Dear design office,

Our laboratory studies how walking robots learn to move again after damage. For this we need a small six-legged walking robot. We and our partner laboratories will take five a year.

It works indoors on dry, level floors. We aim at 2.5 kg ready to walk, and 3.2 kg is the most we can accept. It must carry a further 0.5 kg of small instruments on top and still walk at 0.2 m/s. Standing, all of it has to fit our 600 x 600 mm start square, with 75 mm clear underneath for the wooden blocks that it straddles. With any one leg dead, the other five must be able to keep it walking. One kind of spare leg has to fit all six places and be changed with hand tools.

A trial lasts 8 minutes without a cable. Longer ones run from our 12 V bench supplies, which have XT60 plugs. Somebody must be able to stop the legs at once by hand while the computer goes on recording. The computer has to read the position and load of every joint.

The robot carries equipment that we already use. The fanless computer measures 95 x 95 x 19 mm and weighs 200 g. It has through holes for M4 on a 75 mm square (VESA 75), takes 5 V at 2 A through a 5.5 x 2.1 mm barrel plug, and has USB sockets. The depth camera is a bar 180 mm wide, about 160 g with its tilting foot. The foot is 97 x 38 mm and may be drilled. The camera looks forward and runs from USB.

The makers are a small sheet-metal and prototype shop. They cannot cut gears, and they have no moulds or press tools.

Kind regards,
The walking robots group

**Design reasoning**

## What the feet have to carry

The heaviest robot allowed is 3.2 + 0.5 = 3.7 kg, or 36 N. Six legs walk fastest as two tripods. In each tripod one middle foot faces two corner feet on the other side.

I put the middle soles 208 mm from the body's middle line and the corner soles 135 mm. The lone middle foot then takes 135 / (135 + 208) = 39% of the weight, 14.3 N. Landing at 2 g doubles that, so a middle leg is designed for 30 N at its foot. A rear corner foot lands only 135 mm behind mid-body and takes 17 N there, or 34 N at 2 g.

At one cycle a second, with each foot down for 7/12 of it, 0.2 m/s needs a 117 mm stride. I take 140 mm, which gives 0.24 m/s.

## Choices that fix the layout

| Choice | Taken | Alternative | Why it loses |
|---|---|---|---|
| Axes per leg | 3 | 2 | The sole follows an arc. With the foot 107 mm from the hip, a 117 mm stride scrubs it 17 mm sideways |
| Joint drive | Bought bus servo in each joint | Motors in the body with made gearing | The shop cannot cut gears |
| Thigh | 84 mm | 120 mm | 2 x (101 + 62 + 120 + 19) = 604 mm with the thighs level, outside the start square |
| Body | Two 2 mm plates, 29 mm apart | One 2 mm plate | 30 N x 135 mm on two prongs, each 6 mm net: 4,050 / 8 = 506 MPa, above the yield of 6061-T6 (about 275) |

With two plates the same moment becomes 130 N of push and pull, about 5 MPa in the prongs.

Each leg has an upright swing axis, then a level lift axis 62 mm out, then a parallel knee 84 mm further. The sole is 140 mm below the knee.

## Eighteen equal joints

The servo gives 2.5 N m at stall, about 0.5 N m lasting, and 330 deg/s at 12 V. It has metal gears and a 12-bit encoder, and reports position and load on one bus. An idler on a flanged bearing sits opposite the horn, so every link is held on both sides.

| Axis | Needed | Available |
|---|---|---|
| Swing | About 0.1 N m to throw the leg; 70 mm x π / 0.417 s / 107 mm = 283 deg/s | 2.5 N m; 330 deg/s |
| Lift | Landing at the stride's end, on the sole's outer edge: 30 N x 73 mm = 2.2 N m | 2.5 N m |
| Knee | Landing of a rear corner foot, at its nearest to mid-body: 34 N x 63 mm = 2.1 N m | 2.5 N m |

Heat is the tighter limit. The shins lean in, so the load comes in at the sole's outer edge. A middle lift servo carries 14.3 N on about 56 mm for 5/12 of the cycle, and half that load on 68 mm for 2/12. That is 0.55 N m rms at the full 3.7 kg, which is more than the servo lasts, and 0.49 N m at the 3.3 kg that I expect. A pause on three legs asks 14.3 N x 52 mm = 0.74 N m, which is too much to hold. The robot therefore halts on six feet, where in the walking stance the worst joint sees 6 N x 58 mm = 0.35 N m. The wider stance in which it is drawn, and in which the program's walk begins and ends, asks 6 N x 89 mm = 0.53 N m, so at full mass it suits only short halts.

## Links that the shop can bend and print

The hip link is two equal forks, crossed and bolted back to back. Their four web screws lie on a 16 mm square, so one fork fits turned by 90 degrees. An open 8 mm throat lets each fork slide over the horn's 7.8 mm boss. Two brackets, back to back, join the thigh's servos by their tails.

The shin is two printed plates, tied by a brace and the foot. Knee screws clamped on plastic would loosen as it creeps, so each clamps a metal sleeve instead.

At five robots a year, everything but the hub board is cut, bent, turned or printed without dedicated tools.

| Piece | Count | Material | Process and what it asks |
|---|---|---|---|
| Top and bottom plate | 1 + 1 | 6061-T6, 2 mm | Laser; flat, edges brushed round, anodised |
| Hip fork | 12 | 5052-H32, 2 mm | Laser and brake; inner radius of one thickness |
| Thigh bracket | 12 | 5052-H32, 1.5 mm | The same |
| Shin plate | 12 | ABS | Printed flat; sleeve seats finished by drill and reamer |
| Brace, foot | 6 + 6 | ABS | Printed; pilot holes drilled |
| Switch panel | 2 | ABS | Printed flat |
| Knee sleeve | 48 | 6061-T6 | Turned |
| Standoff | 4 | 6061-T6 hexagon | Sawn, turned, tapped |
| Belly cover | 1 | Clear polycarbonate, 1 mm | Laser |
| Sole | 6 | Rubber, 1.5 mm | Cut from sheet, glued |
| Battery pad | 1 | Foam, 2 mm | Cut from sheet, glued |
| Hub board | 1 | FR4, 1.6 mm | Etched and populated |

## Power, stop and leads

Walking takes about 5 A for the servos and up to 1.6 A for computer and camera. Eight minutes at 6.6 A is 0.88 Ah. A three-cell 1,300 mAh pack, used to 80%, lasts 1.04 / 6.6 h = 9.5 minutes. It plugs into an XT60 inlet, which also takes the bench supply.

The hub board carries a 15 A fuse, a resetting fuse for each leg and a low-voltage cut at 9.9 V. The nose switch turns off only the servos, and the tail switch only the computer's 5 V converter. The stop switch carries just a transistor's 13 mA gate current, and a broken lead also stops the legs.

Each leg is one chain of three leads: hub to swing, swing to lift, lift to knee. The hip lead hangs in a free loop tied to the outer fork. The thigh lead lies along the servos.

## Building and mending

1. Fit idlers and captive nuts to the servos.
2. Screw the hip servos and standoffs to the bottom plate. Set in the switch panels and lay the inner leads.
3. Close the body with the top plate, then add camera, hub board (from below, through the hatch) and computer.
4. Build each leg on the bench, slide it over its hip servo and drive ten M2 screws.
5. Plug in, fit the belly cover, and slide the pack in at the right waist.

A leg comes off by the same ten screws and one plug. All six are one build, turned round and not mirrored. Only the hip lead differs with the place, by up to 15 mm in length and by the side of the fork that it is tied to. A spare therefore carries the longest, and is tied when it is fitted.

## Against the brief

- **Five a year:** met, with no dedicated tooling.
- **Mass:** the 2.5 kg aim is missed. Bought units alone come to 1.87 kg, and the whole is estimated at 2.8 kg. That is inside the 3.2 kg limit, to be confirmed on the scales. The aim would take 0.3 kg out of the 0.93 kg beside those units, about a third, so I ask the laboratory, before release, whether 2.8 kg will do.
- **0.5 kg on top:** to be tested. At the 3.2 kg limit a landing asks 2.2 N m, which the servos have at 12 V but not on a nearly empty pack (2.5 x 10 / 12 = 2.1 N m). The lasting torque is used up at the expected mass and exceeded at that limit. Before release the robot itself must therefore be shown on the scales to weigh no more than 2.8 kg: loaded it then weighs 3.3 kg, and a landing asks 2.2 x 3.3 / 3.7 = 2.0 N m. That is only just under 2.1, and the 2 g is a guess, so it must also walk with the 0.5 kg on top until the pack is nearly empty, without a servo overheating.
- **0.2 m/s:** to be tested. It asks 236 deg/s of the swing servo, which should still give about 275 on a 10 V pack.
- **Start square:** met, about 540 x 530 mm in the walking stance.
- **75 mm clear:** met. The hip leads' loops are lowest, at about 90 mm; the belly is at 116 mm.
- **Five-legged walking:** to be tested. The swing limits are 65 degrees each way, but a middle leg swung alone meets its neighbour after about 50, so the gait has to keep them apart. That gait is not written yet. With a middle leg dead, lifting a corner foot beside it leaves the weight on two opposite corners: 18 N x 58 mm = 1.0 N m, twice the lasting torque. Balance and heat must be worked out for each lost leg before release.
- **One spare leg, hand tools:** met from the hip fork outward, once the spare's two servos have the addresses of their place. The swing servo stays in the body, on twelve screws of its own.
- **8 minutes:** to be tested; 9.5 by the sum above.
- **12 V bench supply:** the plug is met, in the pack's own inlet. The current is open: the supply must give 6.6 A walking and nearly 15 A at peaks, so I need its rating from the laboratory.
- **Hand stop with the computer running:** met; the nose switch cuts the servos' supply in 3 ms. The camera is still recorded, but the joints are not, since their encoders lose power with the servos. Whether the trials can spare that record is a question to the laboratory; if not, the robot needs servos whose encoders and controllers have a supply of their own.
- **Position and load of each joint:** met, over the bus. The load is the servo's own estimate, not a measured torque.
- **Computer and camera:** met, with holes on the VESA 75 square and 2.6 A drawn from a 3 A converter. Instruments go in front of the camera, whose lenses are only 37 mm above the deck, so they must be low. The top plate has no holes to fasten them yet; these have to be added once the instruments' sizes are known.

Some weak spots stay open. The servos have no brakes, so the body sinks when the legs are stopped, on to a block or a hand beneath it. The laboratory has yet to say whether it may; if not, the lift and knee joints need brakes. The servos have no seals, which dry floors don't ask for, and no hard stops either: their limits must be set in memory before a leg is first powered. The soles are flat across their 14 mm width, so a leaning shin stands on the sole's edge.

design.py (build123d, millimetres) builds the pieces and their assembly, and ends with product, the parts list, where each made piece names the folder of its shop programs. Its other words: bodies: what moves as one, the first standing still; joins: how the copies of a body hold; joints: a tree, each at 0 in the pose drawn; flexible: thin and springy; order: each copy with the way it comes from, and how far; show: about six seconds of the product at work; yearly: how many are made in a year; spec: the ratings, loads, sizes and flows of such a product; drives: what moves each axis; tools: tool points with their payload; balances: it walks, flies, swims or balances; harnesses: wires and cables with their ends, holds and runs, cut to length. Part 1 of 2:

FILE: design.py
"""Six-legged research walker: 18 bus servos, an open body of two plates, a depth camera and a fanless computer."""
import math
from collections import defaultdict

from build123d import *


# ---- Skeleton. The robot faces -y, so its left is +x. Heights on the body count from its middle plane.
BODY_Z = 135
CORNER_X, CORNER_Y, MIDDLE_X = 60, 120, 101
COXA, FEMUR, TIBIA = 62, 84, 140
# Leg: hip axis x and y, heading of the hip servo, heading of the leg, outward lean of the shin.
LEGS = {
    "left front": (CORNER_X, -CORNER_Y, -45, -21, -3),
    "left middle": (MIDDLE_X, 0, 0, 1, 0),
    "left rear": (CORNER_X, CORNER_Y, 45, 23, 5),
    "right front": (-CORNER_X, -CORNER_Y, 225, 201, 0),
    "right middle": (-MIDDLE_X, 0, 180, 179, 5),
    "right rear": (-CORNER_X, CORNER_Y, 135, 156, 5),
}
# Limits in the servos' memory, from a leg in line with its hip servo, a level thigh and a square knee. The brace meets the thigh at -55.
# The lift's limits keep the shin's crown off the camera and the foot off the belly. Neighbours share their room, so that one can
# stand in for a lost leg: a middle leg swung alone meets the next after about 50 degrees, and the gait keeps them apart.
SWING_RANGE, LIFT_RANGE, KNEE_RANGE = (-65, 65), (-106, 90), (-54, 150)

# ---- Fasteners
CLEAR = {2: 2.2, 2.5: 2.7, 3: 3.2, 4: 4.5}
CAP_HEAD = (3.8, 2, 1.5)  # ISO 4762 M2: across, high, key
BUTTON_HEAD = {2.5: (4.7, 1.4, 1.5), 3: (5.7, 1.65, 2), 4: (7.6, 2.2, 2.5)}  # ISO 7380
NUT = {2: (4, 1.6), 2.5: (5, 2), 3: (5.5, 2.4)}  # ISO 4032: across flats, high
TAPPING_D, TAPPING_L, TAPPING_HEAD = 2.2, 9.5, (4.2, 1.8)
PILOT_D, PILOT_DEPTH = 1.7, 8

# ---- Servo, to the Dynamixel MX-28T's faces. Origin on the output axis, horn at +z, tail toward -x.
SERVO_HEAD, SERVO_TAIL, SERVO_W, SERVO_H, SERVO_NOSE = 11.8, -33, 24, 35.5, 3.5
FLANGE_Z, FLANGE_T, FLANGE_W, FLANGE_FLOOR, FLANGE_END = 14.5, 4.3, 35.6, 1.5, -38.8
NUT_POCKET, NUT_LIP = (4.92, 2.05), 0.6  # each pocket pinches its M2.5 nut, and two lips close over it
FLANGE_PITCH, SIDE_HOLE_X, SIDE_HOLE_Y, TAIL_HOLE_X = 17, 6, 15, -36
SIDE_HOLES = [(SIDE_HOLE_X - k * FLANGE_PITCH, s * SIDE_HOLE_Y) for k in range(3) for s in (1, -1)]
TAIL_HOLES = [(TAIL_HOLE_X, s * FLANGE_PITCH / 2) for s in (1, -1)]
HORN_D, HORN_T, HORN_Z, HORN_CIRCLE, HORN_HOLES = 22, 2.5, 20.5, 16, 8
HORN_BOSS_D = 7.8
SHAFT_D, SHAFT_END = 8, 8
SERVO_SEAMS, SEAM, CASE_BOLTS = (9.6, -9.9), 0.3, [(x, s * 9) for x in (7.5, -30) for s in (1, -1)]
MOTOR_X, MOTOR_D, MOTOR_Z, MOTOR_L = -23, 17, -14, 25
SOCKET_X, SOCKET_Y, SOCKET_Z = -8, 8, -7  # mouths of the two Molex SPOX sockets

# ---- The servo maker's idler set, HN07-I101, on the servo's back
BEARING_BORE, BEARING_D, BEARING_W, BEARING_FLANGE_D, BEARING_FLANGE_T = 6, 10, 2.5, 11.2, 0.5  # MF106
IDLER_RECESS_D, IDLER_CHAMFER = 11.4, 0.2
CAP_D, CAP_T = 7.2, 0.8
CAP_JOURNAL, CAP_SPIGOT, CAP_CHAMFER = BEARING_BORE - 0.02, 1, 0.3  # slips into the inner ring

# ---- Hip forks and thigh brackets, bent on an inner radius of one thickness
FORK_T, BRACKET_T, BRACKET_PLAY = 2, 1.5, 0.3  # drawn as bent; the screws pull the arms in by the play
FORK_W, FORK_TIP = 22, -3
FORK_THROAT_D, FORK_LEAD_IN = HORN_BOSS_D + 0.2, 1  # the throat seats on the horn's boss
FORK_INSIDE = 2 * HORN_Z + BRACKET_PLAY
FORK_SLOTS, FORK_SLOT = (14, 21), (4, 12)
FORK_SCREW_ANGLES = (-90, -45, 0, 45, 90)
FORK_WEB_EYE_Z, FORK_WEB_EYE_D = 12.5, 4
WEB_SCREWS, WEB_HOLE_D = 16, 8
BRACKET_W, BRACKET_TIP = 23, 33.2
BRACKET_INSIDE = 2 * FLANGE_Z + BRACKET_PLAY

# ---- Shin: (half width, height above the knee)
SHIN_T, SHIN_END, SHIN_EYE_D, SHIN_COUNTERBORE = 5, -118, 8.2, (4.6, 1.2)
SHIN_EDGE = [(9, 45), (19, 12), (19, -27), (9.5, SHIN_END)]
SHIN_CROWN_WINDOW = [(0, 34), (6, 38), (5, 41.5), (-5, 41.5), (-6, 38)]
SHIN_UPPER_WINDOW = [(1, 17), (13, 17), (7, 36), (1, 32)]
SHIN_MIDDLE_WINDOW = [(0, -36), (10.5, -17), (-10.5, -17)]
SHIN_LONG_WINDOW = [(1.2, -96), (5, -96), (11.5, -21), (1.2, -39)]
SHIN_TIE_D, SHIN_CHAMFER = 2.6, 0.6
# The knee's screws clamp metal sleeves to horn and idler; the sleeves sit tight in the plate, which carries no preload
SLEEVE_D, SLEEVE_PRESS, SLEEVE_BORE, SLEEVE_L, SLEEVE_CHAMFER = 4, 0.04, 2.1, 3.8, 0.2
SLEEVE_FLANGE_D, SLEEVE_FLANGE_T, SLEEVE_RECESS_D = 4.8, 0.5, 5.2
BRACE_X, BRACE_Z, BRACE_BAR, BRACE_LINK = 12.5, -55, 5.5, 6
FOOT_W, FOOT_TOP, FOOT_SCREW_X, FOOT_SCREW_Z = 19, -104, 6, -107
FOOT_BAR, FOOT_WALL, FOOT_RIB, FOOT_R, FOOT_CHAMFER = 6, 4, 3, 19, 2
SOLE_T, SOLE_W, SOLE_ARC = 1.5, 14, 90

# ---- Body plates
PLATE_T, WAIST, LOBE, LOBE_TIP, NOTCH_PLAY = 2, 45, 21, 14, 0.3
NOSE_R, SHOULDER_R, WAIST_R, LOBE_R, PRONG_R = 42, 40, 30, 10, 1.5
DECK_Z = FLANGE_Z + PLATE_T
PANEL_Y, PANEL_W, PANEL_T, PANEL_R = 95, 40, 6, 13
TENON_X, TENON_W, TENON_PLAY = 13.5, 8, 0.4
STANDOFF_AF, STANDOFF_THREAD, ACCESS_D = 7, 10, 8
SWITCH_BUSH_D = 6
SWITCH_W, SWITCH_H, SWITCH_DEPTH = 8, 13, 10  # miniature toggles
LUG, LUG_PITCH = (2, 0.8, 5), 4.7
DECK_WINDOWS = [(0, -25, 48, 26), (0, 42, 36, 82)]  # under camera and computer: x, y, width, length
TIE_BRIDGES = {"left front": (58, 10, 100), "right front": (45, -10, 95), "left shoulder": (40, -72, 25), "right shoulder": (-38, -75, 15),
               "left rear": (25, 86, 90), "right rear": (-25, 86, 90),
               "nose": (54, -5, 95), "stop": (27, -78, 10), "run": (21, -87, 0)}  # x, y, heading of the wire
TIE_SLOT, TIE_BRIDGE = (5, 2.2), 2.5

# ---- Computer, with its holes on the VESA 75 square, for M4
PC_Y, PC_SIDE, PC_H, VESA = 42.5, 95, 19, 75
PC_SPACER = (12, 1.6, 4.3)  # DIN 7349 M4: across, high, bore
PC_Z = DECK_Z + PC_SPACER[1]
PC_HOLES = [(sx * VESA / 2, PC_Y + sy * VESA / 2) for sx in (1, -1) for sy in (1, -1)]
FIN_COUNT, FIN_PITCH, FIN_T, FIN_H, FIN_DEPTH, FIN_BED = 14, 3.8, 1.6, 3, 5.5, (54, 62)
PC_CORNER_R, PC_SEAM_Z = 4, 3
PORT_Z, CAMERA_PORT_Y, BUS_PORT_Y, POWER_PORT_Y = 10, 53, 70, 74
AUDIO_Y, CARD_Y, NETWORK_Y, SPARE_USB_Y = (36, 26), 15, 18, 64
USB_A = (12, 4.5, 9)  # USB type A: wide, high, deep in the socket
BARREL_D, BARREL_PIN_D, BARREL_L = 5.5, 2.1, 9.5  # DC jack 5.5 x 2.1, the supply socket
SHELL_GRIP = 0.04  # by which a socket's sprung shell is lower than its plug
CAMERA_PLUG_L, ADAPTER_L, BARE_SHELL, POWER_PLUG_OUT, POWER_PLUG_DROP = 33, 27, 3, 7, 12

# ---- Camera. Rows of the bar, front to back: y, width, height, corner radius.
CAMERA_Y, CAMERA_FOOT, CAMERA_SCREW_X, CAMERA_SCREW_Y = -25, (97, 38, 8), 32, -19
CAMERA_HOLES = [(s * CAMERA_SCREW_X, CAMERA_SCREW_Y) for s in (1, -1)]
HINGE_Y, HINGE_Z, HINGE_D, HINGE_PIN_D, NECK_W = -5, 11, 10, 4, 20
CAMERA_TILT, CAMERA_RANGE, BAR_Z = 6, (-3, 20), 26
BAR_ROWS = [(-8, 180, 27, 9), (0, 180, 27, 9), (27, 168, 20, 7)]
BAR_LABELS = [(31, 24, 10), (-43, 50, 10)]  # recesses in its back: x, width, height
PROJECTOR_X, PROJECTOR_D, LENS_X, LENS_D, GLASS_T, FACE_RECESS = -28, 16, (27, 50), 12, 1, 0.6
FERRITE_X, FERRITE_Y, FERRITE_D, FERRITE_L, CAMERA_CABLE_D = -37, 21, 14, 30, 3.5
FERRITE_BORE = 6

# ---- Between the plates. The hub board hangs face down, so its own x is the body's -x.
HUB_W, HUB_FRONT, HUB_REAR, HUB_T, HUB_R = 56, 8, 70, 1.6, 2
HUB_HOLES = [(s * 23.5, y) for s in (1, -1) for y in (HUB_FRONT + 4, HUB_REAR - 4)]
HUB_POST_D, HUB_POST_L = 4.2, 6  # self-clinching M3 standoffs, PEM SO-M3-6, in holes of their shank's size
HUB_Z = DECK_Z - HUB_POST_L
HUB_LEG_X, HUB_LEG_Y, HUB_TAIL_X, HUB_TAIL_Y = 22, (33, 44.5, 56), (11, 1, -10), 64.5  # sockets
# The XT60 inlet looks forward from the middle of the hub's front edge. Before it the belly's hatch stays open, for a finger on each side of the plug.
HATCH_W, HATCH_FRONT, HATCH_REAR, HATCH_R = HUB_W + 2, -21, HUB_REAR + 1, 3
COVER_Y, COVER_SCREWS, COVER_RIM, COVER_T = 42, (68, 57), 5, 1
COVER_HOLES = [(sx * COVER_SCREWS[0] / 2, COVER_Y + sy * COVER_SCREWS[1] / 2) for sx in (1, -1) for sy in (1, -1)]
# The pack slides out at the right waist; all fixed wiring to the front passes its left end.
BATTERY_Y, BATTERY, BALANCE_SOCKET = -47, (72, 35, 22), (12.4, 5.8, 5)
STRAP_W, STRAP_T, PAD_T = 12, 1, 2
CONVERTER_X, CONVERTER_Y, CONVERTER = 51, 54, (43, 17, 9)
BAND_X, BAND_W, BAND_T = 39, 4.8, 1.2  # the converter's cable tie


def both_sides(half):
    """A closed outline from its right half."""
    return half + [(-x, *rest) for x, *rest in reversed(half) if x]


def flipped(points):
    return [(-x, y) for x, y in reversed(points)]


def on_circle(angles):
    """Places on the horn's hole circle."""
    return [(HORN_CIRCLE / 2 * math.cos(math.radians(a)), HORN_CIRCLE / 2 * math.sin(math.radians(a))) for a in angles]


HORN_PATTERN = on_circle(range(0, 360, 360 // HORN_HOLES))
FORK_PATTERN = on_circle(FORK_SCREW_ANGLES)
KNEE_PATTERN = on_circle(range(0, 360, 90))
WEB_PATTERN = [(sx * WEB_SCREWS / 2, sy * WEB_SCREWS / 2) for sx in (1, -1) for sy in (1, -1)]
SHIN_TIES = [(s * x, z) for x, z in ((BRACE_X, BRACE_Z), (FOOT_SCREW_X, FOOT_SCREW_Z)) for s in (1, -1)]
UP = (Align.CENTER, Align.CENTER, Align.MIN)
DOWN = (Align.CENTER, Align.CENTER, Align.MAX)


def outline(points, radius=0):
    """A polygon with rounded corners; a third number on a point is that corner's own radius."""
    if sum(a[0] * b[1] - b[0] * a[1] for a, b in zip(points, points[1:] + points[:1])) < 0:
        points = points[::-1]
    with BuildSketch() as shape:
        Polygon(*[p[:2] for p in points], align=None)
        for x, y, r, *_ in [(*p, radius) for p in points]:
            if r:
                fillet(shape.vertices().sort_by_distance((x, y, 0))[0], r)
    return shape.sketch


# ======== Body

def body_outline():
    """The waisted outline of both plates."""
    def lobe(leg):
        x, y, heading = LEGS[leg][:3]
        return [(*tuple((Location((x, y, 0), heading) * Pos(LOBE_TIP, s * LOBE)).position)[:2], LOBE_R) for s in (-1, 1)]

    nose_y = CORNER_Y - CORNER_X + LOBE * math.sqrt(2)
    shoulder_y = CORNER_Y - CORNER_X - LOBE * math.sqrt(2) + WAIST
    left = [(0, -nose_y, NOSE_R), *lobe("left front"), (WAIST, -shoulder_y, SHOULDER_R), (WAIST, -LOBE, WAIST_R), *lobe("left middle"),
            (WAIST, LOBE, WAIST_R), (WAIST, shoulder_y, SHOULDER_R), *lobe("left rear"), (0, nose_y, NOSE_R)]
    edge, side, tail = outline(both_sides(left)), SERVO_W / 2 + NOTCH_PLAY, SERVO_TAIL - NOTCH_PLAY
    hips = [Location((x, y, 0), heading) for x, y, heading, _, _ in LEGS.values()]
    with BuildSketch() as plate:
        add(edge)
        with Locations(*hips):
            Rectangle(-2 * tail, 2 * side, mode=Mode.SUBTRACT)
            with Locations((tail, side), (tail, -side)):
                Circle(1.5, mode=Mode.SUBTRACT)
            with Locations(*SIDE_HOLES):
                Circle(CLEAR[2.5] / 2, mode=Mode.SUBTRACT)
        fillet([plate.vertices().sort_by_distance((hip * Pos(LOBE_TIP, s * side)).position)[0] for hip in hips for s in (1, -1)], PRONG_R)
        with Locations(*PC_HOLES):
            Circle(CLEAR[4] / 2, mode=Mode.SUBTRACT)
    return plate.sketch


def make_top_plate():
    blank = body_outline()
    with BuildPart() as plate:
        with BuildSketch():
            add(blank)
            with GridLocations(2 * TENON_X, 2 * PANEL_Y, 2, 2):
                Rectangle(TENON_W + TENON_PLAY, PANEL_T + TENON_PLAY, mode=Mode.SUBTRACT)
            with Locations(*CAMERA_HOLES):
                Circle(CLEAR[3] / 2, mode=Mode.SUBTRACT)
            with Locations(*HUB_HOLES):
                Circle(HUB_POST_D / 2, mode=Mode.SUBTRACT)
            with Locations((BAND_X, CONVERTER_Y)), GridLocations(0, CONVERTER[1] + TIE_SLOT[1], 1, 2):
                SlotCenterToCenter(BAND_W, TIE_SLOT[1], mode=Mode.SUBTRACT)
            for x, y, width, length in DECK_WINDOWS:
                with Locations((x, y)):
                    RectangleRounded(width, length, 6, mode=Mode.SUBTRACT)
        extrude(amount=PLATE_T)
    return plate.part


def make_bottom_plate():
    blank = body_outline()
    with BuildPart() as plate:
        with BuildSketch():
            add(blank)
            with GridLocations(0, 2 * PANEL_Y, 1, 2):
                Rectangle(TENON_W + TENON_PLAY, PANEL_T + TENON_PLAY, mode=Mode.SUBTRACT)
            with Locations((0, (HATCH_FRONT + HATCH_REAR) / 2)):  # the hatch for supply plug, fuse and hub board
                RectangleRounded(HATCH_W, HATCH_REAR - HATCH_FRONT, HATCH_R, mode=Mode.SUBTRACT)
            with Locations(*COVER_HOLES):  # tapped M3
                Circle(3 / 2, mode=Mode.SUBTRACT)
            for x, y in CAMERA_HOLES:  # a driver's way to the camera's screws
                with Locations(Location((x, y, 0), math.copysign(45, x)) * Pos(0, ACCESS_D / 2)):
                    SlotCenterToCenter(ACCESS_D, ACCESS_D, rotation=90, mode=Mode.SUBTRACT)
            with Locations((0, BATTERY_Y)), GridLocations(0, BATTERY[1] + 3, 1, 2):  # strap slots
                SlotOverall(STRAP_W + 4, 3, mode=Mode.SUBTRACT)
            with Locations(*[Location((x, y, 0), heading) for x, y, heading in TIE_BRIDGES.values()]):
                with GridLocations(0, TIE_BRIDGE + TIE_SLOT[1], 1, 2):
                    SlotOverall(*TIE_SLOT, mode=Mode.SUBTRACT)
        extrude(amount=PLATE_T)
    return plate.part


def make_belly_cover():  # shields the hub board from the ground, and lets its lamp be seen
    with BuildPart() as cover:
        with BuildSketch():
            with Locations((0, COVER_Y)):
                RectangleRounded(*[pitch + 2 * COVER_RIM for pitch in COVER_SCREWS], COVER_RIM)
            with Locations(*COVER_HOLES):
                Circle(CLEAR[3] / 2, mode=Mode.SUBTRACT)
        extrude(amount=COVER_T)
    return cover.part


def make_switch_panel():
    """Stands between the plates at nose and tail, trapped by its tenons."""
    shield = outline(both_sides([(PANEL_W / 2, -FLANGE_Z), (PANEL_W / 2, FLANGE_Z - TENON_PLAY)]))
    with BuildPart() as panel:
        with BuildSketch() as face:
            add(shield)
            fillet(face.vertices().group_by(Axis.Y)[0], PANEL_R)
            with Locations((TENON_X, FLANGE_Z), (-TENON_X, FLANGE_Z), (0, -FLANGE_Z)):
                Rectangle(TENON_W, 2 * PLATE_T)
            ends = face.vertices().group_by(Axis.Y)
            chamfer(ends[0] + ends[-1], 0.4)
            Circle(SWITCH_BUSH_D / 2 + 0.2, mode=Mode.SUBTRACT)
        extrude(amount=PANEL_T)
    return panel.part


def make_standoff():
    with BuildPart() as standoff:
        with BuildSketch():
            RegularPolygon(STANDOFF_AF / 2, 6, major_radius=False)
        extrude(amount=FLANGE_Z, both=True)
        with Locations(Pos(0, 0, FLANGE_Z), Rot(180, 0, 0) * Pos(0, 0, FLANGE_Z)):
            Cylinder(4 / 2, STANDOFF_THREAD, align=DOWN, mode=Mode.SUBTRACT)
    return standoff.part


def make_battery_pad():
    with BuildPart() as pad:
        with BuildSketch():
            RectangleRounded(*BATTERY[:2], 3)
        extrude(amount=PAD_T)
    return pad.part


def make_hub_board():
    with BuildPart() as board:
        with BuildSketch():
            with Locations((0, (HUB_FRONT + HUB_REAR) / 2)):
                RectangleRounded(HUB_W, HUB_REAR - HUB_FRONT, HUB_R)
            with Locations(*HUB_HOLES):
                Circle(CLEAR[3] / 2, mode=Mode.SUBTRACT)
        extrude(amount=HUB_T)
    return board.part


# ======== Leg

def channel(tip, reach, inside, width, sheet):
    """A bent U round a servo's z axis: its arms begin at x = tip, the outside of its web is at x = reach."""
    def band(end, half, radius):
        return outline([(tip, -half, 0), (end, -half), (end, half), (tip, half, 0)], radius)

    outer, inner = band(reach, inside / 2 + sheet, 2 * sheet), band(reach - sheet, inside / 2, sheet)
    with BuildPart() as bent:
        with BuildSketch(Plane.XZ):
            add(outer)
            add(inner, mode=Mode.SUBTRACT)
        extrude(amount=width / 2, both=True)
        fillet(bent.edges().filter_by(Axis.Z).group_by(Axis.X)[0], 2)
        with BuildSketch(Plane.YZ.offset(reach)):
            Circle(WEB_HOLE_D / 2)
            with Locations(*WEB_PATTERN):
                Circle(CLEAR[2] / 2)
        extrude(amount=-sheet, mode=Mode.SUBTRACT)
    return bent.part


def make_hip_fork():
    """Spans horn and idler. Two of them, crossed and back to back, are the hip link."""
    bent = channel(FORK_TIP, COXA / 2, FORK_INSIDE, FORK_W, FORK_T)
    with BuildPart() as fork:
        add(bent)
        with BuildSketch():
            SlotCenterPoint((FORK_TIP, 0), (0, 0), FORK_THROAT_D)
            with Locations(*FORK_PATTERN):
                Circle(CLEAR[2] / 2)
            with Locations(*[(x, 0) for x in FORK_SLOTS]):
                RectangleRounded(*FORK_SLOT, 1)
        extrude(amount=FORK_INSIDE, both=True, mode=Mode.SUBTRACT)
        tips = fork.edges().filter_by(Axis.Z).group_by(Axis.X)[0]
        chamfer(tips.filter_by_position(Axis.Y, -FORK_W / 4, FORK_W / 4), FORK_LEAD_IN)
        with BuildSketch(Plane.YZ.offset(COXA / 2)):
            with GridLocations(0, 2 * FORK_WEB_EYE_Z, 1, 2):
                Circle(FORK_WEB_EYE_D / 2)
        extrude(amount=-FORK_T, mode=Mode.SUBTRACT)
    return fork.part


def make_thigh_bracket():
    """Grips a servo's tail flanges. Two of them, back to back, join the thigh's servos."""
    bent = channel(BRACKET_TIP, FEMUR / 2, BRACKET_INSIDE, BRACKET_W, BRACKET_T)
    with BuildPart() as bracket:
        add(bent)
        with Locations(*[(-x, y) for x, y in TAIL_HOLES]):
            Hole(CLEAR[2.5] / 2)
    return bracket.part


def make_shin_plate():
    """Origin on the knee axis; z = 0 lies on the horn or the idler."""
    edge = outline(both_sides(SHIN_EDGE))
    windows = [outline(points, 0.8) for points in (SHIN_CROWN_WINDOW, SHIN_MIDDLE_WINDOW, SHIN_UPPER_WINDOW, flipped(SHIN_UPPER_WINDOW),
                                                   SHIN_LONG_WINDOW, flipped(SHIN_LONG_WINDOW))]
    with BuildPart() as plate:
        with BuildSketch() as face:
            add(edge)
            for (_, height), radius in zip(SHIN_EDGE, (3, 10, 60)):
                fillet(face.vertices().filter_by_position(Axis.Y, height - 0.1, height + 0.1), radius)
            add(windows, mode=Mode.SUBTRACT)
            Circle(SHIN_EYE_D / 2, mode=Mode.SUBTRACT)
        extrude(amount=SHIN_T)
        rim = plate.faces().sort_by(Axis.Z)[-1].outer_wire().edges()
        chamfer(rim.sort_by(Axis.Y)[1:], SHIN_CHAMFER)
        with Locations(*[(x, y, SHIN_T) for x, y in KNEE_PATTERN]):
            CounterBoreHole(SLEEVE_D / 2, SLEEVE_RECESS_D / 2, SHIN_T - SLEEVE_L + SLEEVE_FLANGE_T)
        with Locations(*[(x, y, SHIN_T) for x, y in SHIN_TIES]):
            CounterBoreHole(SHIN_TIE_D / 2, SHIN_COUNTERBORE[0] / 2, SHIN_COUNTERBORE[1])
    return plate.part


def make_knee_sleeve():  # z = 0 stands on the horn or the idler
    with BuildPart() as sleeve:
        Cylinder((SLEEVE_D + SLEEVE_PRESS) / 2, SLEEVE_L, align=UP)
        chamfer(sleeve.edges().sort_by(Axis.Z)[0], SLEEVE_CHAMFER)
        with Locations((0, 0, SLEEVE_L)):
            Cylinder(SLEEVE_FLANGE_D / 2, SLEEVE_FLANGE_T, align=DOWN)
        Hole(SLEEVE_BORE / 2)
    return sleeve.part


def make_shin_brace():
    """An H that ties the two plates at mid-shin."""
    with BuildPart() as brace:
        with BuildSketch() as plan:
            with GridLocations(2 * BRACE_X, 0, 2, 1):
                Rectangle(BRACE_BAR, 2 * HORN_Z)
            Rectangle(2 * BRACE_X, BRACE_LINK)
            fillet(plan.vertices().filter_by_position(Axis.Y, -BRACE_LINK, BRACE_LINK), 4)
        extrude(amount=BRACE_BAR / 2, both=True)
        with Locations(*[Pos(x, s * HORN_Z, 0) * Rot(-s * 90, 0, 0) for x in (BRACE_X, -BRACE_X) for s in (1, -1)]):
            Hole(PILOT_D / 2, PILOT_DEPTH)
    return brace.part


def make_foot():
    """An arch with a middle rib; the plates' ends stand on its shoulders. Origin on the knee axis, x across the shin, y up."""
    centre, shoulder = -TIBIA + SOLE_T + FOOT_R, HORN_Z + SHIN_T
    slope = math.acos(FOOT_R / math.hypot(shoulder, SHIN_END - centre)) - math.atan2(SHIN_END - centre, shoulder)

    def arch(radius, top):
        x, y = radius * math.cos(slope), centre - radius * math.sin(slope)
        wide = x + (top - y) * math.tan(slope)
        with BuildSketch() as shape:
            with BuildLine():
                Polyline((x, y), (wide, top), (-wide, top), (-x, y))
                ThreePointArc((-x, y), (0, centre - radius), (x, y))
            make_face()
        return shape.sketch

    outer, inner = arch(FOOT_R, SHIN_END), arch(FOOT_R - FOOT_WALL, FOOT_TOP - FOOT_BAR)
    with BuildPart() as foot:
        extrude(outer, amount=FOOT_W / 2, both=True)
        rims = [e for e in foot.edges() if abs(abs(e.center().Z) - FOOT_W / 2) < 0.01 and e.center().Y < SHIN_END - 1]
        chamfer(rims, FOOT_CHAMFER)
        with Locations((0, (FOOT_TOP + SHIN_END) / 2)):
            Box(2 * HORN_Z, FOOT_TOP - SHIN_END, FOOT_W)
        with BuildSketch() as windows:
            add(inner)
            Rectangle(2 * (HORN_Z - FOOT_WALL), 2 * TIBIA, mode=Mode.INTERSECT)
            Rectangle(FOOT_RIB, 2 * TIBIA, mode=Mode.SUBTRACT)
            fillet(windows.vertices().group_by(Axis.Y)[-1], 1.5)
        extrude(amount=FOOT_W, both=True, mode=Mode.SUBTRACT)
        with Locations(*[Pos(s * HORN_Z, FOOT_SCREW_Z, z) * Rot(0, s * 90, 0) for z in (FOOT_SCREW_X, -FOOT_SCREW_X) for s in (1, -1)]):
            Hole(PILOT_D / 2, PILOT_DEPTH)
    return foot.part


def make_sole():
    """A rubber strip round the foot's tip; origin at the centre of the tip's arc."""
    with BuildPart() as sole:
        with BuildSketch(Plane.XZ.rotated((0, 0, -90 - SOLE_ARC / 2))):
            with Locations((FOOT_R + SOLE_T / 2, 0)):
                Rectangle(SOLE_T, SOLE_W)
        revolve(axis=Axis.Z, revolution_arc=SOLE_ARC)
    return sole.part


# ======== Bought units

def make_servo_case():
    """Bought closed: its 193:1 spur train, output bearings, 12-bit magnetic encoder and controller stay undrawn."""
    half, wing, tab = SERVO_W / 2, FLANGE_W / 2, BRACKET_W / 2
    side = [(SERVO_TAIL, half, 1), (SERVO_HEAD - SERVO_NOSE, half, 0), (SERVO_HEAD, half - SERVO_NOSE, 0)]
    rim = [(FLANGE_END, tab), (SERVO_TAIL, tab), (SERVO_TAIL + 1.5, wing), (SIDE_HOLE_X + 3.5, wing), (SERVO_HEAD, half - SERVO_NOSE)]
    core = outline(side + [(x, -y, r) for x, y, r in reversed(side)])
    flange = outline(rim + [(x, -y) for x, y in reversed(rim)])
    pocket, deep = NUT_POCKET
    floor = FLANGE_Z - FLANGE_FLOOR
    with BuildPart() as case:
        with BuildSketch(Plane.XY.offset(FLANGE_Z - FLANGE_T), Plane.XY.offset(-FLANGE_Z)):
            add(flange)
            with Locations(*SIDE_HOLES, *TAIL_HOLES):
                Circle(CLEAR[2.5] / 2, mode=Mode.SUBTRACT)
        extrude(amount=FLANGE_T)
        for wide, high in ((pocket, deep), (pocket - 2 * NUT_LIP, FLANGE_T)):  # nut pockets, and the gap between their lips
            with BuildSketch(Plane.XY.offset(floor - high), Plane.XY.offset(-floor)):
                with Locations(*SIDE_HOLES):
                    Rectangle(wide, 6)
                with Locations(*TAIL_HOLES):
                    Rectangle(6, wide)
            extrude(amount=high, mode=Mode.SUBTRACT)
        extrude(core, amount=SERVO_H / 2, both=True)
        with BuildSketch(*[Plane.XY.offset(z) for z in SERVO_SEAMS]):  # front, middle and rear case
            add(core)
            offset(amount=-SEAM, mode=Mode.SUBTRACT)
        extrude(amount=SEAM, mode=Mode.SUBTRACT)
        with BuildSketch(Plane.XY.offset(-SERVO_H / 2)):  # the case's four bolts
            with Locations(*CASE_BOLTS):
                Circle(2)
                Circle(1.7, mode=Mode.SUBTRACT)
                Rectangle(2, 0.6)
        extrude(amount=1, mode=Mode.SUBTRACT)
        with Locations((0, 0, SHAFT_END)):
            Cylinder(SHAFT_D / 2, SERVO_H, align=UP, mode=Mode.SUBTRACT)
            Cylinder(SHAFT_D / 2 + 2, 3, align=UP, mode=Mode.SUBTRACT)
        with Locations((0, 0, HORN_T - HORN_Z)):  # the idler bearing's shoulder, the cap's pilot and its thread
            Cylinder(CAP_D / 2, 1, align=UP)
            Cylinder(BEARING_BORE / 2 + 0.02, CAP_SPIGOT + 0.2, align=UP, mode=Mode.SUBTRACT)
            Cylinder(3 / 2, 8, align=UP, mode=Mode.SUBTRACT)
        with Locations((MOTOR_X, 0, MOTOR_Z)):
            Cylinder(MOTOR_D / 2, MOTOR_L, align=UP, mode=Mode.SUBTRACT)
        with Locations((MOTOR_X, 0, 1)):  # the motor cools through a window in each side
            Box(13, SERVO_W, 16, mode=Mode.SUBTRACT)
        with Locations(*[Pos(SOCKET_X, s * SOCKET_Y, SOCKET_Z) * Rot(-s * 90, 0, 0) for s in (1, -1)]):
            Box(12, 6, half - SOCKET_Y, align=UP, mode=Mode.SUBTRACT)
            Box(10.1, 4.1, 4.5, align=DOWN, mode=Mode.SUBTRACT)
        with BuildSketch(Plane.XY.offset(SERVO_H / 2)):  # name plate's recess
            with Locations((MOTOR_X, 0)):
                SlotOverall(16, 6, rotation=90)
        extrude(amount=-0.4, mode=Mode.SUBTRACT)
    return case.part


def make_servo_motor():
    with BuildPart() as motor:
        with Locations((MOTOR_X, 0, MOTOR_Z)):
            Cylinder(MOTOR_D / 2, MOTOR_L, align=UP)
    return motor.part


def make_servo_horn():
    """The output shaft with its horn and centre screw."""
    with BuildPart() as horn:
        with Locations((0, 0, SHAFT_END + 0.03)):
            Cylinder(SHAFT_D / 2 - 0.02, HORN_Z - SHAFT_END - 1, align=UP)
            Cylinder(SHAFT_D / 2 + 1.8, 2.94, align=UP)
        with BuildSketch(Plane.XY.offset(HORN_Z)):
            Circle(HORN_D / 2)
            with Locations(*HORN_PATTERN):
                Circle(2 / 2, mode=Mode.SUBTRACT)
        extrude(amount=-HORN_T)
        with BuildSketch(Plane.XY.offset(HORN_Z)):
            Circle(HORN_BOSS_D / 2)
            Circle(2.6, mode=Mode.SUBTRACT)
            Circle(2.25)
            RegularPolygon(1, 6, major_radius=False, mode=Mode.SUBTRACT)
        extrude(amount=2)
    return horn.part


def make_idler():
    """Turns on the bearing behind the servo; z = 0 faces the case. Its holes are the MX-28 horn's."""
    with BuildPart() as idler:
        Cylinder(HORN_D / 2, HORN_T, align=UP)
        chamfer(idler.edges().filter_by(GeomType.CIRCLE), IDLER_CHAMFER)
        Hole(BEARING_D / 2)
        Cylinder(IDLER_RECESS_D / 2, BEARING_FLANGE_T, align=UP, mode=Mode.SUBTRACT)
        chamfer(idler.edges().filter_by(GeomType.CIRCLE).group_by(SortBy.RADIUS)[0].sort_by(Axis.Z)[0], IDLER_CHAMFER)
        with Locations(*HORN_PATTERN):
            Hole(2 / 2)
    return idler.part


def make_idler_cap():
    """The bearing's journal. Its spigot centres in the servo's back, its rim clamps the inner ring at z = 0."""
    with BuildPart() as cap:
        Cylinder(CAP_D / 2, CAP_T, align=UP)
        Cylinder(CAP_JOURNAL / 2, BEARING_W + CAP_SPIGOT, align=DOWN)
        chamfer(cap.edges().sort_by(Axis.Z)[0], CAP_CHAMFER)
        Hole(CLEAR[3] / 2)
    return cap.part


def make_bearing_inner():
    with BuildPart() as ring:
        Cylinder((BEARING_BORE + BEARING_D) / 4 - 0.02, BEARING_W, align=UP)
        Hole(BEARING_BORE / 2)
    return ring.part


def make_bearing_outer():
    with BuildPart() as ring:
        Cylinder(BEARING_D / 2, BEARING_W, align=UP)
        Cylinder(BEARING_FLANGE_D / 2, BEARING_FLANGE_T, align=UP)
        Hole((BEARING_BORE + BEARING_D) / 4)
    return ring.part


def make_computer():
    """Origin under its middle. USB and audio look to -x; video, network and supply to +x."""
    half = PC_SIDE / 2
    bed = outline(both_sides([(FIN_BED[0] / 2, PC_H - FIN_DEPTH), (FIN_BED[1] / 2, PC_H)]))
    with BuildPart() as computer:
        with BuildSketch(Plane.XZ):
            RectangleRounded(PC_SIDE, PC_H, 2, align=(Align.CENTER, Align.MIN))
            add(bed, mode=Mode.SUBTRACT)
            with Locations((0, PC_H - FIN_DEPTH)), GridLocations(FIN_PITCH, 0, FIN_COUNT, 1):
                Rectangle(FIN_T, 2 * FIN_H)
        extrude(amount=half, both=True)
        with BuildSketch() as plan:
            RectangleRounded(PC_SIDE, PC_SIDE, PC_CORNER_R)
        extrude(amount=PC_H, mode=Mode.INTERSECT)
        with BuildSketch(Plane.XY.offset(PC_SEAM_Z)):  # seam between base and finned shell
            add(plan.sketch)
            offset(amount=-SEAM, mode=Mode.SUBTRACT)
        extrude(amount=SEAM, mode=Mode.SUBTRACT)
        with GridLocations(VESA, VESA, 2, 2):
            Hole(CLEAR[4] / 2)
        with Locations((0, half, 7), (0, -half, 7)), GridLocations(FIN_PITCH, 0, FIN_COUNT, 1):  # vents
            Box(1.6, 3, 6, mode=Mode.SUBTRACT)
        with BuildSketch(Plane.YZ.offset(-half)):
            with Locations((CAMERA_PORT_Y - PC_Y, PORT_Z), (BUS_PORT_Y - PC_Y, PORT_Z)):
                Rectangle(USB_A[0], USB_A[1] - SHELL_GRIP)
            with Locations(*[(y - PC_Y, PORT_Z) for y in AUDIO_Y]):
                Circle(2.5)
            with Locations((CARD_Y - PC_Y, PORT_Z)):
                Rectangle(12, 2)
        extrude(amount=USB_A[2], mode=Mode.SUBTRACT)
        with BuildSketch(Plane.YZ.offset(half)):
            with Locations((POWER_PORT_Y - PC_Y, PORT_Z)):
                Circle((BARREL_D - SHELL_GRIP) / 2)
            with Locations((NETWORK_Y - PC_Y, PORT_Z)):
                Rectangle(14, 11)
            with Locations((SPARE_USB_Y - PC_Y, PORT_Z)):
                Rectangle(*USB_A[:2], rotation=90)
        extrude(amount=-BARREL_L, mode=Mode.SUBTRACT)
        with BuildSketch(Plane.YZ.offset(half)):  # video socket with its two posts
            with Locations((0, PORT_Z)):
                RectangleRounded(16.5, 8, 2)
                with GridLocations(25, 0, 2, 1):
                    RegularPolygon(2.6, 6)
        extrude(amount=5)
    return computer.part


def make_computer_spacer():
    across, high, bore = PC_SPACER
    with BuildPart() as washer:
        Cylinder(across / 2, high, align=UP)
        Hole(bore / 2)
    return washer.part


def make_camera_foot():
    """Origin under its middle; the hinge's two barrels flank the neck."""
    length, width, high = CAMERA_FOOT
    with BuildPart() as foot:
        with BuildSketch():
            RectangleRounded(length, width, 16)
        extrude(amount=high)
        fillet(foot.edges().group_by(Axis.Z)[-1], 5)
        with BuildPart() as barrel:
            with Locations((0, HINGE_Y, HINGE_Z)):
                Cylinder(HINGE_D / 2, 82, rotation=(0, 90, 0))
            fillet(barrel.edges().filter_by(GeomType.CIRCLE), 4)
        with Locations((0, HINGE_Y, HINGE_Z)):
            Box(NECK_W + 0.1, 22, HINGE_D + 1, mode=Mode.SUBTRACT)
            Cylinder(HINGE_PIN_D / 2, NECK_W + 10.1, rotation=(0, 90, 0), mode=Mode.SUBTRACT)
        with Locations((0, CAMERA_SCREW_Y - CAMERA_Y)), GridLocations(2 * CAMERA_SCREW_X, 0, 2, 1):  # drilled by the fitter, a spanner's jaw behind the barrels
            Hole(CLEAR[3] / 2)
    return foot.part


def make_camera_bar():
    """Origin on the tilt hinge; it looks toward -y."""
    front, width, high, corner = BAR_ROWS[0]
    face = Plane((0, front, BAR_Z), (1, 0, 0), (0, -1, 0))
    with BuildPart() as bar:
        for y, *size in BAR_ROWS:
            with BuildSketch(face.offset(front - y)):
                RectangleRounded(*size)
        loft(ruled=True)
        fillet(bar.edges().group_by(Axis.Y)[-1], 2.5)
        chamfer(bar.edges().group_by(Axis.Y)[0], 0.8)
        with BuildSketch(face):  # the dark face lies in a rim, which has a tab at the top
            RectangleRounded(width - 4, high - 4, corner - 2)
            with Locations((0, high / 2 - 3)):
                Trapezoid(26, 5, 55, rotation=180, mode=Mode.SUBTRACT)
        extrude(amount=-FACE_RECESS, mode=Mode.SUBTRACT)
        with BuildSketch(face):
            with Locations((PROJECTOR_X, 0)):
                Circle(PROJECTOR_D / 2)
            with Locations(*[(x, 0) for x in LENS_X]):
                Circle(LENS_D / 2)
        extrude(amount=-FACE_RECESS - GLASS_T, mode=Mode.SUBTRACT)
        with BuildSketch(face.offset(front + 1)):  # seam between bezel and rear shell
            RectangleRounded(width + 2, high + 2, corner + 1)
            offset(amount=-1 - SEAM, mode=Mode.SUBTRACT)
        extrude(amount=SEAM, mode=Mode.SUBTRACT)
        with BuildSketch(face.offset(front - BAR_ROWS[-1][0])):
            for x, *size in BAR_LABELS:
                with Locations((x, 0)):
                    RectangleRounded(*size, 1)
        extrude(amount=SEAM, mode=Mode.SUBTRACT)
        with BuildSketch(Plane.YZ):  # neck
            Circle(HINGE_D / 2)
            Polygon((-HINGE_D / 2, 0), (HINGE_D / 2, 0), (12, BAR_Z - 10), (-HINGE_D / 2, BAR_Z - 10), align=None)
        extrude(amount=NECK_W / 2, both=True)
        Cylinder(HINGE_PIN_D / 2 - 0.02, NECK_W + 10, rotation=(0, 90, 0))
    return bar.part


def glass(across):
    with BuildPart() as disc:
        Cylinder(across / 2, GLASS_T, align=DOWN)
    return disc.part


def make_ferrite():
    with BuildPart() as bead:
        Cylinder(FERRITE_D / 2, FERRITE_L)
        fillet(bead.edges().filter_by(GeomType.CIRCLE), 2.5)
        Hole(FERRITE_BORE / 2)
    return bead.part


def make_camera_plug():
    """USB type A; origin at the socket's mouth, the cable leaves along +z."""
    with BuildPart() as plug:
        Box(*USB_A[:2], 2 * USB_A[2])
        with BuildSketch(Plane.XY.offset(BARE_SHELL)):
            RectangleRounded(16, 8, 2.5)
        extrude(amount=21 - BARE_SHELL)
        chamfer(plug.edges().group_by(Axis.Z)[-1], 1)
        with Locations((0, 0, 20)):
            Cone(3, 2.5, CAMERA_PLUG_L - 20, align=UP)
    return plug.part


def make_bus_adapter():
    """USB type A at one end, a Molex SPOX socket at the other."""
    with BuildPart() as adapter:
        Box(*USB_A, align=DOWN)
        with BuildSketch():
            RectangleRounded(15, 8, 2)
        extrude(amount=ADAPTER_L)
        with Locations((0, 0, ADAPTER_L)):
            Box(10.1, 4.1, 4.5, align=DOWN, mode=Mode.SUBTRACT)
    return adapter.part


def make_power_plug():
    """An angled DC plug 5.5 x 2.1; origin at the socket's mouth, the cable leaves along -y."""
    with BuildPart() as plug:
        Cylinder(4.5, POWER_PLUG_OUT + 5, align=UP)
        fillet(plug.edges().sort_by(Axis.Z)[-1], 2)
        Cylinder(BARREL_D / 2, BARREL_L, align=DOWN)
        Cylinder(BARREL_PIN_D / 2, BARREL_L, align=DOWN, mode=Mode.SUBTRACT)
        with Locations(Pos(0, 0, POWER_PLUG_OUT) * Rot(90, 0, 0)):
            Cylinder(2.8, POWER_PLUG_DROP, align=UP)
    return plug.part


def make_toggle():
    """Origin on the back of its panel; the lever points along +z and is thrown down, which is off."""
    with BuildPart() as switch:
        Box(SWITCH_W, SWITCH_H, SWITCH_DEPTH, align=DOWN)
        Cylinder(SWITCH_BUSH_D / 2, PANEL_T + 4, align=UP)
        with Locations((0, 0, -SWITCH_DEPTH)), GridLocations(0, LUG_PITCH, 1, 3):
            Box(*LUG, align=DOWN)
        with Locations(Pos(0, 0, PANEL_T + 3) * Rot(8, 0, 0)):
            Cone(1, 1.4, 11, align=UP)
        fillet(switch.edges().sort_by(Axis.Z)[-1], 1)
    return switch.part


def make_switch_nut():
    with BuildPart() as flanged:
        Cylinder(6, 0.6, align=UP)
        with BuildSketch():
            RegularPolygon(4, 6, major_radius=False)
        extrude(amount=2.6)
        Hole(SWITCH_BUSH_D / 2)
    return flanged.part


def make_battery():
    with BuildPart() as pack:
        Box(*BATTERY, align=UP)
        fillet(pack.edges().filter_by(Axis.X), 2)
        with BuildSketch(Plane.YZ.offset(-BATTERY[0] / 2)):  # JST XH 4, for the charger's balance lead
            with Locations((7, 14)):
                Rectangle(*BALANCE_SOCKET[:2])
        extrude(amount=BALANCE_SOCKET[2], mode=Mode.SUBTRACT)
    return pack.part


def strap(across, high, under, width, thick):
    """A closed band round a block that stands on z = 0, and through two slots round the plate under it."""
    def loop(grow):
        half, top, bottom = across / 2 + grow, high + grow, -under - grow
        return outline([(half, bottom, grow), (half, top), (-half, top), (-half, bottom, grow)], 2 + grow)

    outer, inner = loop(thick), loop(0)
    with BuildPart() as band:
        with BuildSketch(Plane.YZ):
            add(outer)
            add(inner, mode=Mode.SUBTRACT)
        extrude(amount=width / 2, both=True)
    return band.part


def make_battery_strap():  # slackened under the belly, it lets the pack slide out at the right waist
    return strap(*BATTERY[1:], PAD_T + PLATE_T, STRAP_W, STRAP_T)


def make_converter_tie():  # without its head
    return strap(*CONVERTER[1:], PLATE_T, BAND_W, BAND_T)


def make_board_post():  # its hexagon head sinks flush into the top of the deck, whose metal fills the groove under it; both are undrawn
    with BuildPart() as post:
        Cylinder(HUB_POST_D / 2, HUB_POST_L, align=UP)
        Hole(3 / 2)
    return post.part


def make_converter():
    with BuildPart() as module:
        Box(*CONVERTER, align=DOWN)
        fillet(module.edges().filter_by(Axis.X), 2)
    return module.part


def cap_screw(length):
    across, high, key = CAP_HEAD
    with BuildPart() as screw:
        Cylinder(across / 2, high, align=UP)
        Cylinder(2 / 2, length, align=DOWN)
        with BuildSketch(Plane.XY.offset(high)):
            RegularPolygon(key / 2, 6, major_radius=False)
        extrude(amount=-1.1, mode=Mode.SUBTRACT)
    return screw.part


def dome(across, high):
    """Half the section of a button or pan head."""
    with BuildSketch(Plane.XZ) as section:
        with BuildLine():
            Polyline((across / 4, high), (0, high), (0, 0), (across / 2, 0), (across / 2, high / 5))
            RadiusArc((across / 2, high / 5), (across / 4, high), -across / 2)
        make_face()
    return section.sketch


def button_screw(d, length):
    across, high, key = BUTTON_HEAD[d]
    with BuildPart() as screw:
        revolve(dome(across, high), Axis.Z)
        Cylinder(d / 2, length, align=DOWN)
        with BuildSketch(Plane.XY.offset(high)):
            RegularPolygon(key / 2, 6, major_radius=False)
        extrude(amount=-1, mode=Mode.SUBTRACT)
    return screw.part


def tapping_screw():
    across, high = TAPPING_HEAD
    point = 1.8
    with BuildPart() as screw:
        Cylinder(across / 2, high, align=UP)
        chamfer(screw.edges().sort_by(Axis.Z)[-1], 0.7)
        Cylinder(TAPPING_D / 2, TAPPING_L - point, align=DOWN)
        with Locations((0, 0, -TAPPING_L)):
            Cone(0.2, TAPPING_D / 2, point, align=UP)
        with BuildSketch(Plane.XY.offset(high)):
            Rectangle(2.2, 0.5)
            Rectangle(0.5, 2.2)
        extrude(amount=-0.9, mode=Mode.SUBTRACT)
    return screw.part


def nut(d):
    flats, high = NUT[d]
    with BuildPart() as hexagon:
        with BuildSketch():
            RegularPolygon(flats / 2, 6, major_radius=False)
            Circle(d / 2, mode=Mode.SUBTRACT)
        extrude(amount=high)
    return hexagon.part


# ======== Where every copy stands, what it moves with, and the order in which it goes in

PLACES, BODIES = defaultdict(list), defaultdict(list, body=[])
JOINS, JOINTS, DRIVES, BENCH = [], [], [], []
X, Y, Z = Vector(1, 0, 0), Vector(0, 1, 0), Vector(0, 0, 1)
FLIP = Rot(180, 0, 0)
BODY = Pos(0, 0, BODY_Z)
SIDE_NUTS, TAIL_NUTS = [(SIDE_HOLES[0::2], 90), (SIDE_HOLES[1::2], -90)], [(TAIL_HOLES, 180)]  # rows of pockets, and the way they open


def spot(frame, *point):
    return [round(v, 3) for v in (frame * Pos(*point)).position]


def way(frame, direction):
    return [round(v, 6) for v in (frame * Pos(direction)).position - frame.position]


def copy(piece, body, place):
    PLACES[piece].append(place)
    BODIES[body].append(f"{piece}-{len(PLACES[piece])}")
    return BODIES[body][-1]


def step(copies, frame=BODY, direction=Z, travel=30):
    return {"put": copies, "from": way(frame, direction), "travel": travel}


def fasten(piece, body, frame, pattern, travel=12):
    """A step that puts a screw, nut or spacer at each place of a pattern, from the frame's +z."""
    return step([copy(piece, body, frame * Pos(x, y)) for x, y in pattern], frame, Z, travel)


def underside(frame, z, pattern):
    """The frame and pattern for fasteners that come from below."""
    return frame * Pos(0, 0, z) * FLIP, [(x, -y) for x, y in pattern]


def aside(name, steps):
    """A sub-assembly that is built on the bench."""
    BENCH.append({"group": name, "steps": steps})
    return "@" + name


def servo(joint, frame, angle, case_body, horn_body, nut_rows):
    """One drive, its horn turned by angle, with its idler and the nuts in its flanges. Gives the sub-assembly and its case."""
    output = frame * Rot(0, 0, angle)
    case, motor, horn = copy("Servo case", case_body, frame), copy("Servo motor", case_body, frame), copy("Servo horn", horn_body, output)
    back = output * FLIP * Pos(0, 0, HORN_Z - HORN_T)
    inner, outer = copy("Bearing inner ring", case_body, back), copy("Bearing outer ring", horn_body, back)
    idler, cap = copy("Idler", horn_body, back), copy("Idler cap", case_body, back * Pos(0, 0, BEARING_W))
    DRIVES.append({"joint": joint, "by": [case, horn], "rated": 0.5, "peak": 2.5, "speed": 330, "brake": False})
    nuts = [step([copy("Nut M2.5", case_body, frame * Location((x, y, 0), turn) * side * Pos(0, 0, FLANGE_FLOOR - FLANGE_Z))
                  for x, y in holes for side in (Rot(), FLIP)], frame * Rot(0, 0, turn), X, 15) for holes, turn in nut_rows]
    JOINS.extend([name, case, "press"] for row in nuts for name in row["put"])
    return aside(f"{joint} servo", [
        {"put": [case, motor, horn]},
        *nuts,
        step([idler, inner, outer, cap], back, Z, 6),
        fasten("Screw M3x10", case_body, back * Pos(0, 0, BEARING_W + CAP_T), [(0, 0)]),
    ]), case


def bolt_webs(body, frame, reach, sheet):
    """Four M2 screws and nuts through two webs that lie back to back."""
    web = frame * Pos(reach, 0, 0) * Rot(0, 90, 0)
    return [fasten("Screw M2x6", body, web * Pos(0, 0, sheet), WEB_PATTERN),
            fasten("Nut M2", body, *underside(web, -sheet, WEB_PATTERN), 6)]


def fork_screws(body, fork):
    return [fasten("Screw M2x4", body, side * Pos(0, 0, FORK_INSIDE / 2 + FORK_T), FORK_PATTERN, 8) for side in (fork, fork * FLIP)]


def shin_side(name, body, frame):
    """A shin plate with its four knee sleeves pressed in."""
    plate, sleeves = copy("Shin plate", body, frame), fasten("Knee sleeve", body, frame, KNEE_PATTERN, 8)
    JOINS.extend([sleeve, plate, "press"] for sleeve in sleeves["put"])
    return aside(name, [{"put": [plate]}, sleeves])

class Leg:
    """All six are one build, turned round. In each link's frame x points outward and z up."""

    def __init__(self, name, x, y, servo_heading, heading, lean):
        self.name, self.side = name, 1 if x > 0 else -1
        hip, thigh, shin = (f"{name} {link}" for link in ("hip", "thigh", "shin"))
        knee_z = TIBIA * math.cos(math.radians(lean)) + SOLE_W / 2 * abs(math.sin(math.radians(lean)))
        lift = math.degrees(math.asin((knee_z - BODY_Z) / FEMUR))  # brings the sole to the floor
        self.hip = BODY * Location((x, y, 0), heading)
        self.thigh = self.hip * Pos(COXA, 0, 0) * Rot(0, -lift, 0)
        self.shin = self.thigh * Pos(FEMUR, 0, 0) * Rot(0, lift - lean, 0)
        swing, knee = heading - servo_heading, lean - lift
        self.lift, self.knee = lift, knee
        for joint, on, moves, frame, axis, limits, angle in (("swing", "body", hip, self.hip, Z, SWING_RANGE, swing),
                                                             ("lift", hip, thigh, self.thigh, -Y, LIFT_RANGE, lift),
                                                             ("knee", thigh, shin, self.shin, -Y, KNEE_RANGE, knee)):
            JOINTS.append({"name": f"{name} {joint}", "type": "hinge", "on": on, "moves": moves,
                           "at": spot(frame, 0, 0, 0), "axis": way(frame, axis), "range": [int(limit - angle) for limit in limits]})

        across, about = Rot(90, 0, 0), Rot(0, 0, 180)
        self.j1 = BODY * Location((x, y, 0), servo_heading)
        self.j2, self.j3 = self.thigh * across * about, self.thigh * Pos(FEMUR, 0, 0) * across
        self.swing_servo, self.swing_case = servo(f"{name} swing", self.j1, swing, "body", hip, SIDE_NUTS)
        lift_servo, self.lift_case = servo(f"{name} lift", self.j2, -lift, thigh, hip, TAIL_NUTS)
        knee_servo, self.knee_case = servo(f"{name} knee", self.j3, knee, thigh, shin, TAIL_NUTS)

        outer_fork = self.hip * Pos(COXA, 0, 0) * across * about
        self.outer_fork = copy("Outer hip fork", hip, outer_fork)
        link = aside(f"{name} hip link", [{"put": [copy("Inner hip fork", hip, self.hip)]}, step([self.outer_fork], self.hip, X, 10),
                                          *bolt_webs(hip, self.hip, COXA / 2, FORK_T)])

        horn_side, idler_side = (self.shin * turn * across * Pos(0, 0, HORN_Z) for turn in (Rot(), about))
        arch = self.shin * Rot(0, 0, 90) * across
        foot, self.sole = copy("Foot", shin, arch), copy("Sole", shin, arch * Pos(0, -TIBIA + SOLE_T + FOOT_R, 0))
        JOINS.append([self.sole, foot, "glue"])
        seat, flange = Pos(0, 0, SHIN_T - SHIN_COUNTERBORE[1]), Pos(0, 0, SLEEVE_L)
        half_shin = aside(f"{name} half shin", [
            {"put": [foot]}, step([self.sole], self.shin, -Z, 10),
            step([shin_side(f"{name} horn side", shin, horn_side)], horn_side, Z, 10),
            step([copy("Shin brace", shin, self.shin * Pos(0, 0, BRACE_Z))], idler_side, Z, 10),
            fasten("Tapping screw", shin, horn_side * seat, SHIN_TIES)])

        self.group = aside(f"{name} leg", [
            {"put": [copy("Thigh bracket", thigh, self.j2 * about)]},
            step([copy("Thigh bracket", thigh, self.j3 * about)], self.thigh, X, 10),
            *bolt_webs(thigh, self.thigh, FEMUR / 2, BRACKET_T),
            step([lift_servo], self.j2, X, 15), step([knee_servo], self.j3, X, 15),
            *[fasten("Screw M2.5x6", thigh, frame * side * Pos(0, 0, BRACKET_INSIDE / 2 + BRACKET_T), TAIL_HOLES)
              for frame in (self.j2, self.j3) for side in (Rot(), FLIP)],
            step([link], self.hip, -X, 20), *fork_screws(hip, outer_fork),
            step([half_shin], horn_side, Z, 50),
            fasten("Screw M2x6", shin, horn_side * flange, KNEE_PATTERN),
            step([shin_side(f"{name} idler side", shin, idler_side)], idler_side, Z, 10),
            fasten("Screw M2x6", shin, idler_side * flange, KNEE_PATTERN),
            fasten("Tapping screw", shin, idler_side * seat, SHIN_TIES)])
        self.mounting = [step([self.group], self.hip, X, 25), *fork_screws(hip, self.hip)]

    def pose(self, swing=0, lift=0, knee=0):
        return {f"{self.name} {joint}": round(angle, 1) for joint, angle in (("swing", swing), ("lift", lift), ("knee", knee))}

    def reach(self, x, y, z):
        """The pose that puts the sole at x, y and z above the floor."""
        foot, lean = (self.hip.inverse() * Pos(x, y, z)).position, 0
        out = math.hypot(foot.X, foot.Y) - COXA
        for _ in range(3):  # a leaning sole stands on its edge
            up = foot.Z + SOLE_W / 2 * abs(math.sin(lean))
            span = math.hypot(out, up)
            lift = math.atan2(up, out) + math.acos((FEMUR ** 2 + span ** 2 - TIBIA ** 2) / (2 * FEMUR * span))
            lean = math.asin((out - FEMUR * math.cos(lift)) / TIBIA)
        return self.pose(math.degrees(math.atan2(foot.Y, foot.X)), math.degrees(lift) - self.lift, math.degrees(lean - lift) - self.knee)


legs = [Leg(name, *sizes) for name, sizes in LEGS.items()]
HIP_HOLES = [spot(leg.j1, x, y, 0)[:2] for leg in legs for x, y in SIDE_HOLES]

# The switch at the nose cuts the servos, the one at the tail the computer
PANELS = {name: BODY * Rot(0, 0, turn) * Pos(0, PANEL_T / 2 - PANEL_Y, 0) * Rot(90, 0, 0) for name, turn in (("nose", 0), ("tail", 180))}
panels = [aside(f"{name} panel", [{"put": [copy("Switch panel", "body", frame)]}, step([copy(f"{name.title()} switch", "body", frame)], frame, -Z, 25),
                                  fasten("Switch nut", "body", frame * Pos(0, 0, PANEL_T), [(0, 0)], 20)]) for name, frame in PANELS.items()]

CAMERA = BODY * Pos(0, CAMERA_Y, DECK_Z)
BAR = CAMERA * Pos(0, HINGE_Y, HINGE_Z) * Rot(-CAMERA_TILT, 0, 0)
camera = [copy("Camera foot", "body", CAMERA), copy("Camera bar", "camera", BAR),
          *[copy(piece, "camera", BAR * Pos(x, BAR_ROWS[0][0] + FACE_RECESS, BAR_Z) * Rot(90, 0, 0))
            for piece, x in (("Projector window", PROJECTOR_X), *(("Camera lens", x) for x in LENS_X))]]
JOINTS.append({"name": "camera tilt", "type": "hinge", "on": "body", "moves": "camera", "at": spot(BAR, 0, 0, 0), "axis": [1, 0, 0],
               "range": list(CAMERA_RANGE), "holds_by": ["Camera foot-1", "Camera bar-1"]})
posts = [copy("Board post", "body", BODY * Pos(x, y, DECK_Z) * FLIP) for x, y in HUB_HOLES]
deck = aside("deck", [
    {"put": [copy("Top plate", "body", BODY * Pos(0, 0, FLANGE_Z))]},
    step(posts, travel=10),
    step([copy("Converter", "body", BODY * Pos(CONVERTER_X, CONVERTER_Y, FLANGE_Z))], BODY, -Z),
    {"put": [copy("Converter tie", "body", BODY * Pos(BAND_X, CONVERTER_Y, FLANGE_Z) * FLIP)], "in_place": "tied"}])


def port(side, y):
    """The mouth of a socket in the computer's side: z points out, y up."""
    return BODY * Pos(side * PC_SIDE / 2, y, PC_Z + PORT_Z) * Rot(0, 0, side * 90) * Rot(90, 0, 0)


CAMERA_PORT, BUS_PORT, POWER_PORT = port(-1, CAMERA_PORT_Y), port(-1, BUS_PORT_Y), port(1, POWER_PORT_Y)
FERRITE = BODY * Pos(FERRITE_X, FERRITE_Y, PC_Z + PC_H + FERRITE_D / 2) * Rot(0, -90, 0)
PACK = BODY * Pos(0, BATTERY_Y, PAD_T - FLANGE_Z)
HUB = BODY * Pos(0, 0, HUB_Z) * Rot(0, 180, 0)
JOINS += [*[[post, "Top plate-1", "press"] for post in posts],
          ["Converter tie-1", "Converter-1", "tie"], ["Converter tie-1", "Top plate-1", "tie"],
          ["Converter-1", "Top plate-1", "glue"],  # double-sided tape
          ["Battery strap-1", "Battery-1", "tie"], ["Battery strap-1", "Bottom plate-1", "tie"], ["Battery pad-1", "Bottom plate-1", "glue"],
          ["Ferrite-1", "Computer-1", "rests"],  # the camera's cable runs through it and keeps it captive
          *[[plug, "Computer-1", "press"] for plug in ("Camera plug-1", "Bus adapter-1", "Power plug-1")]]  # plugged into sprung sockets

ORDER = [
    *BENCH,
    {"put": [copy("Bottom plate", "body", BODY * Pos(0, 0, -DECK_Z))]},
    *[step([leg.swing_servo]) for leg in legs],
    fasten("Screw M2.5x6", "body", *underside(BODY, -DECK_Z, HIP_HOLES)),
    fasten("Standoff", "body", BODY, PC_HOLES, 35),
    fasten("Screw M4x8", "body", *underside(BODY, -DECK_Z, PC_HOLES)),
    step([copy("Battery pad", "body", PACK * Pos(0, 0, -PAD_T))]),
    *[step([panel], travel=35) for panel in panels],
    step([deck]),
    fasten("Screw M2.5x6", "body", BODY * Pos(0, 0, DECK_Z), HIP_HOLES),
    step(camera),
    step([copy("Nut M3", "body", BODY * Pos(x, y, DECK_Z + CAMERA_FOOT[2])) for x, y in CAMERA_HOLES], BODY, Y),
    fasten("Screw M3x14", "body", *underside(BODY, FLANGE_Z, CAMERA_HOLES), 55),
    step([copy("Hub board", "body", HUB)], HUB, Z, 35),
    fasten("Screw M3x6", "body", HUB * Pos(0, 0, HUB_T), HUB_HOLES, 35),
    fasten("Computer spacer", "body", BODY * Pos(0, 0, DECK_Z), PC_HOLES),
    {"put": [copy("Computer", "body", BODY * Pos(0, PC_Y, PC_Z))], "path": [[0, 0, 0.5], [0, 10, 0], [0, 0, 50]]},
    fasten("Screw M4x30", "body", BODY * Pos(0, 0, PC_Z + PC_H), PC_HOLES, 35),
    *[mount for leg in legs for mount in leg.mounting],
    *[step([copy(plug, "body", frame)], frame, Z, 12) for plug, frame in (("Bus adapter", BUS_PORT), ("Power plug", POWER_PORT), ("Camera plug", CAMERA_PORT))],
    step([copy("Ferrite", "body", FERRITE)]),  # its two halves are snapped shut over the camera's cable
    step([copy("Belly cover", "body", BODY * Pos(0, 0, -DECK_Z - COVER_T))], BODY, -Z),
    fasten("Screw M3x6", "body", *underside(BODY, -DECK_Z - COVER_T, COVER_HOLES)),
    step([copy("Battery", "body", PACK)], BODY, -X, 110),
    {"put": [copy("Battery strap", "body", PACK)], "in_place": "threaded"},
]
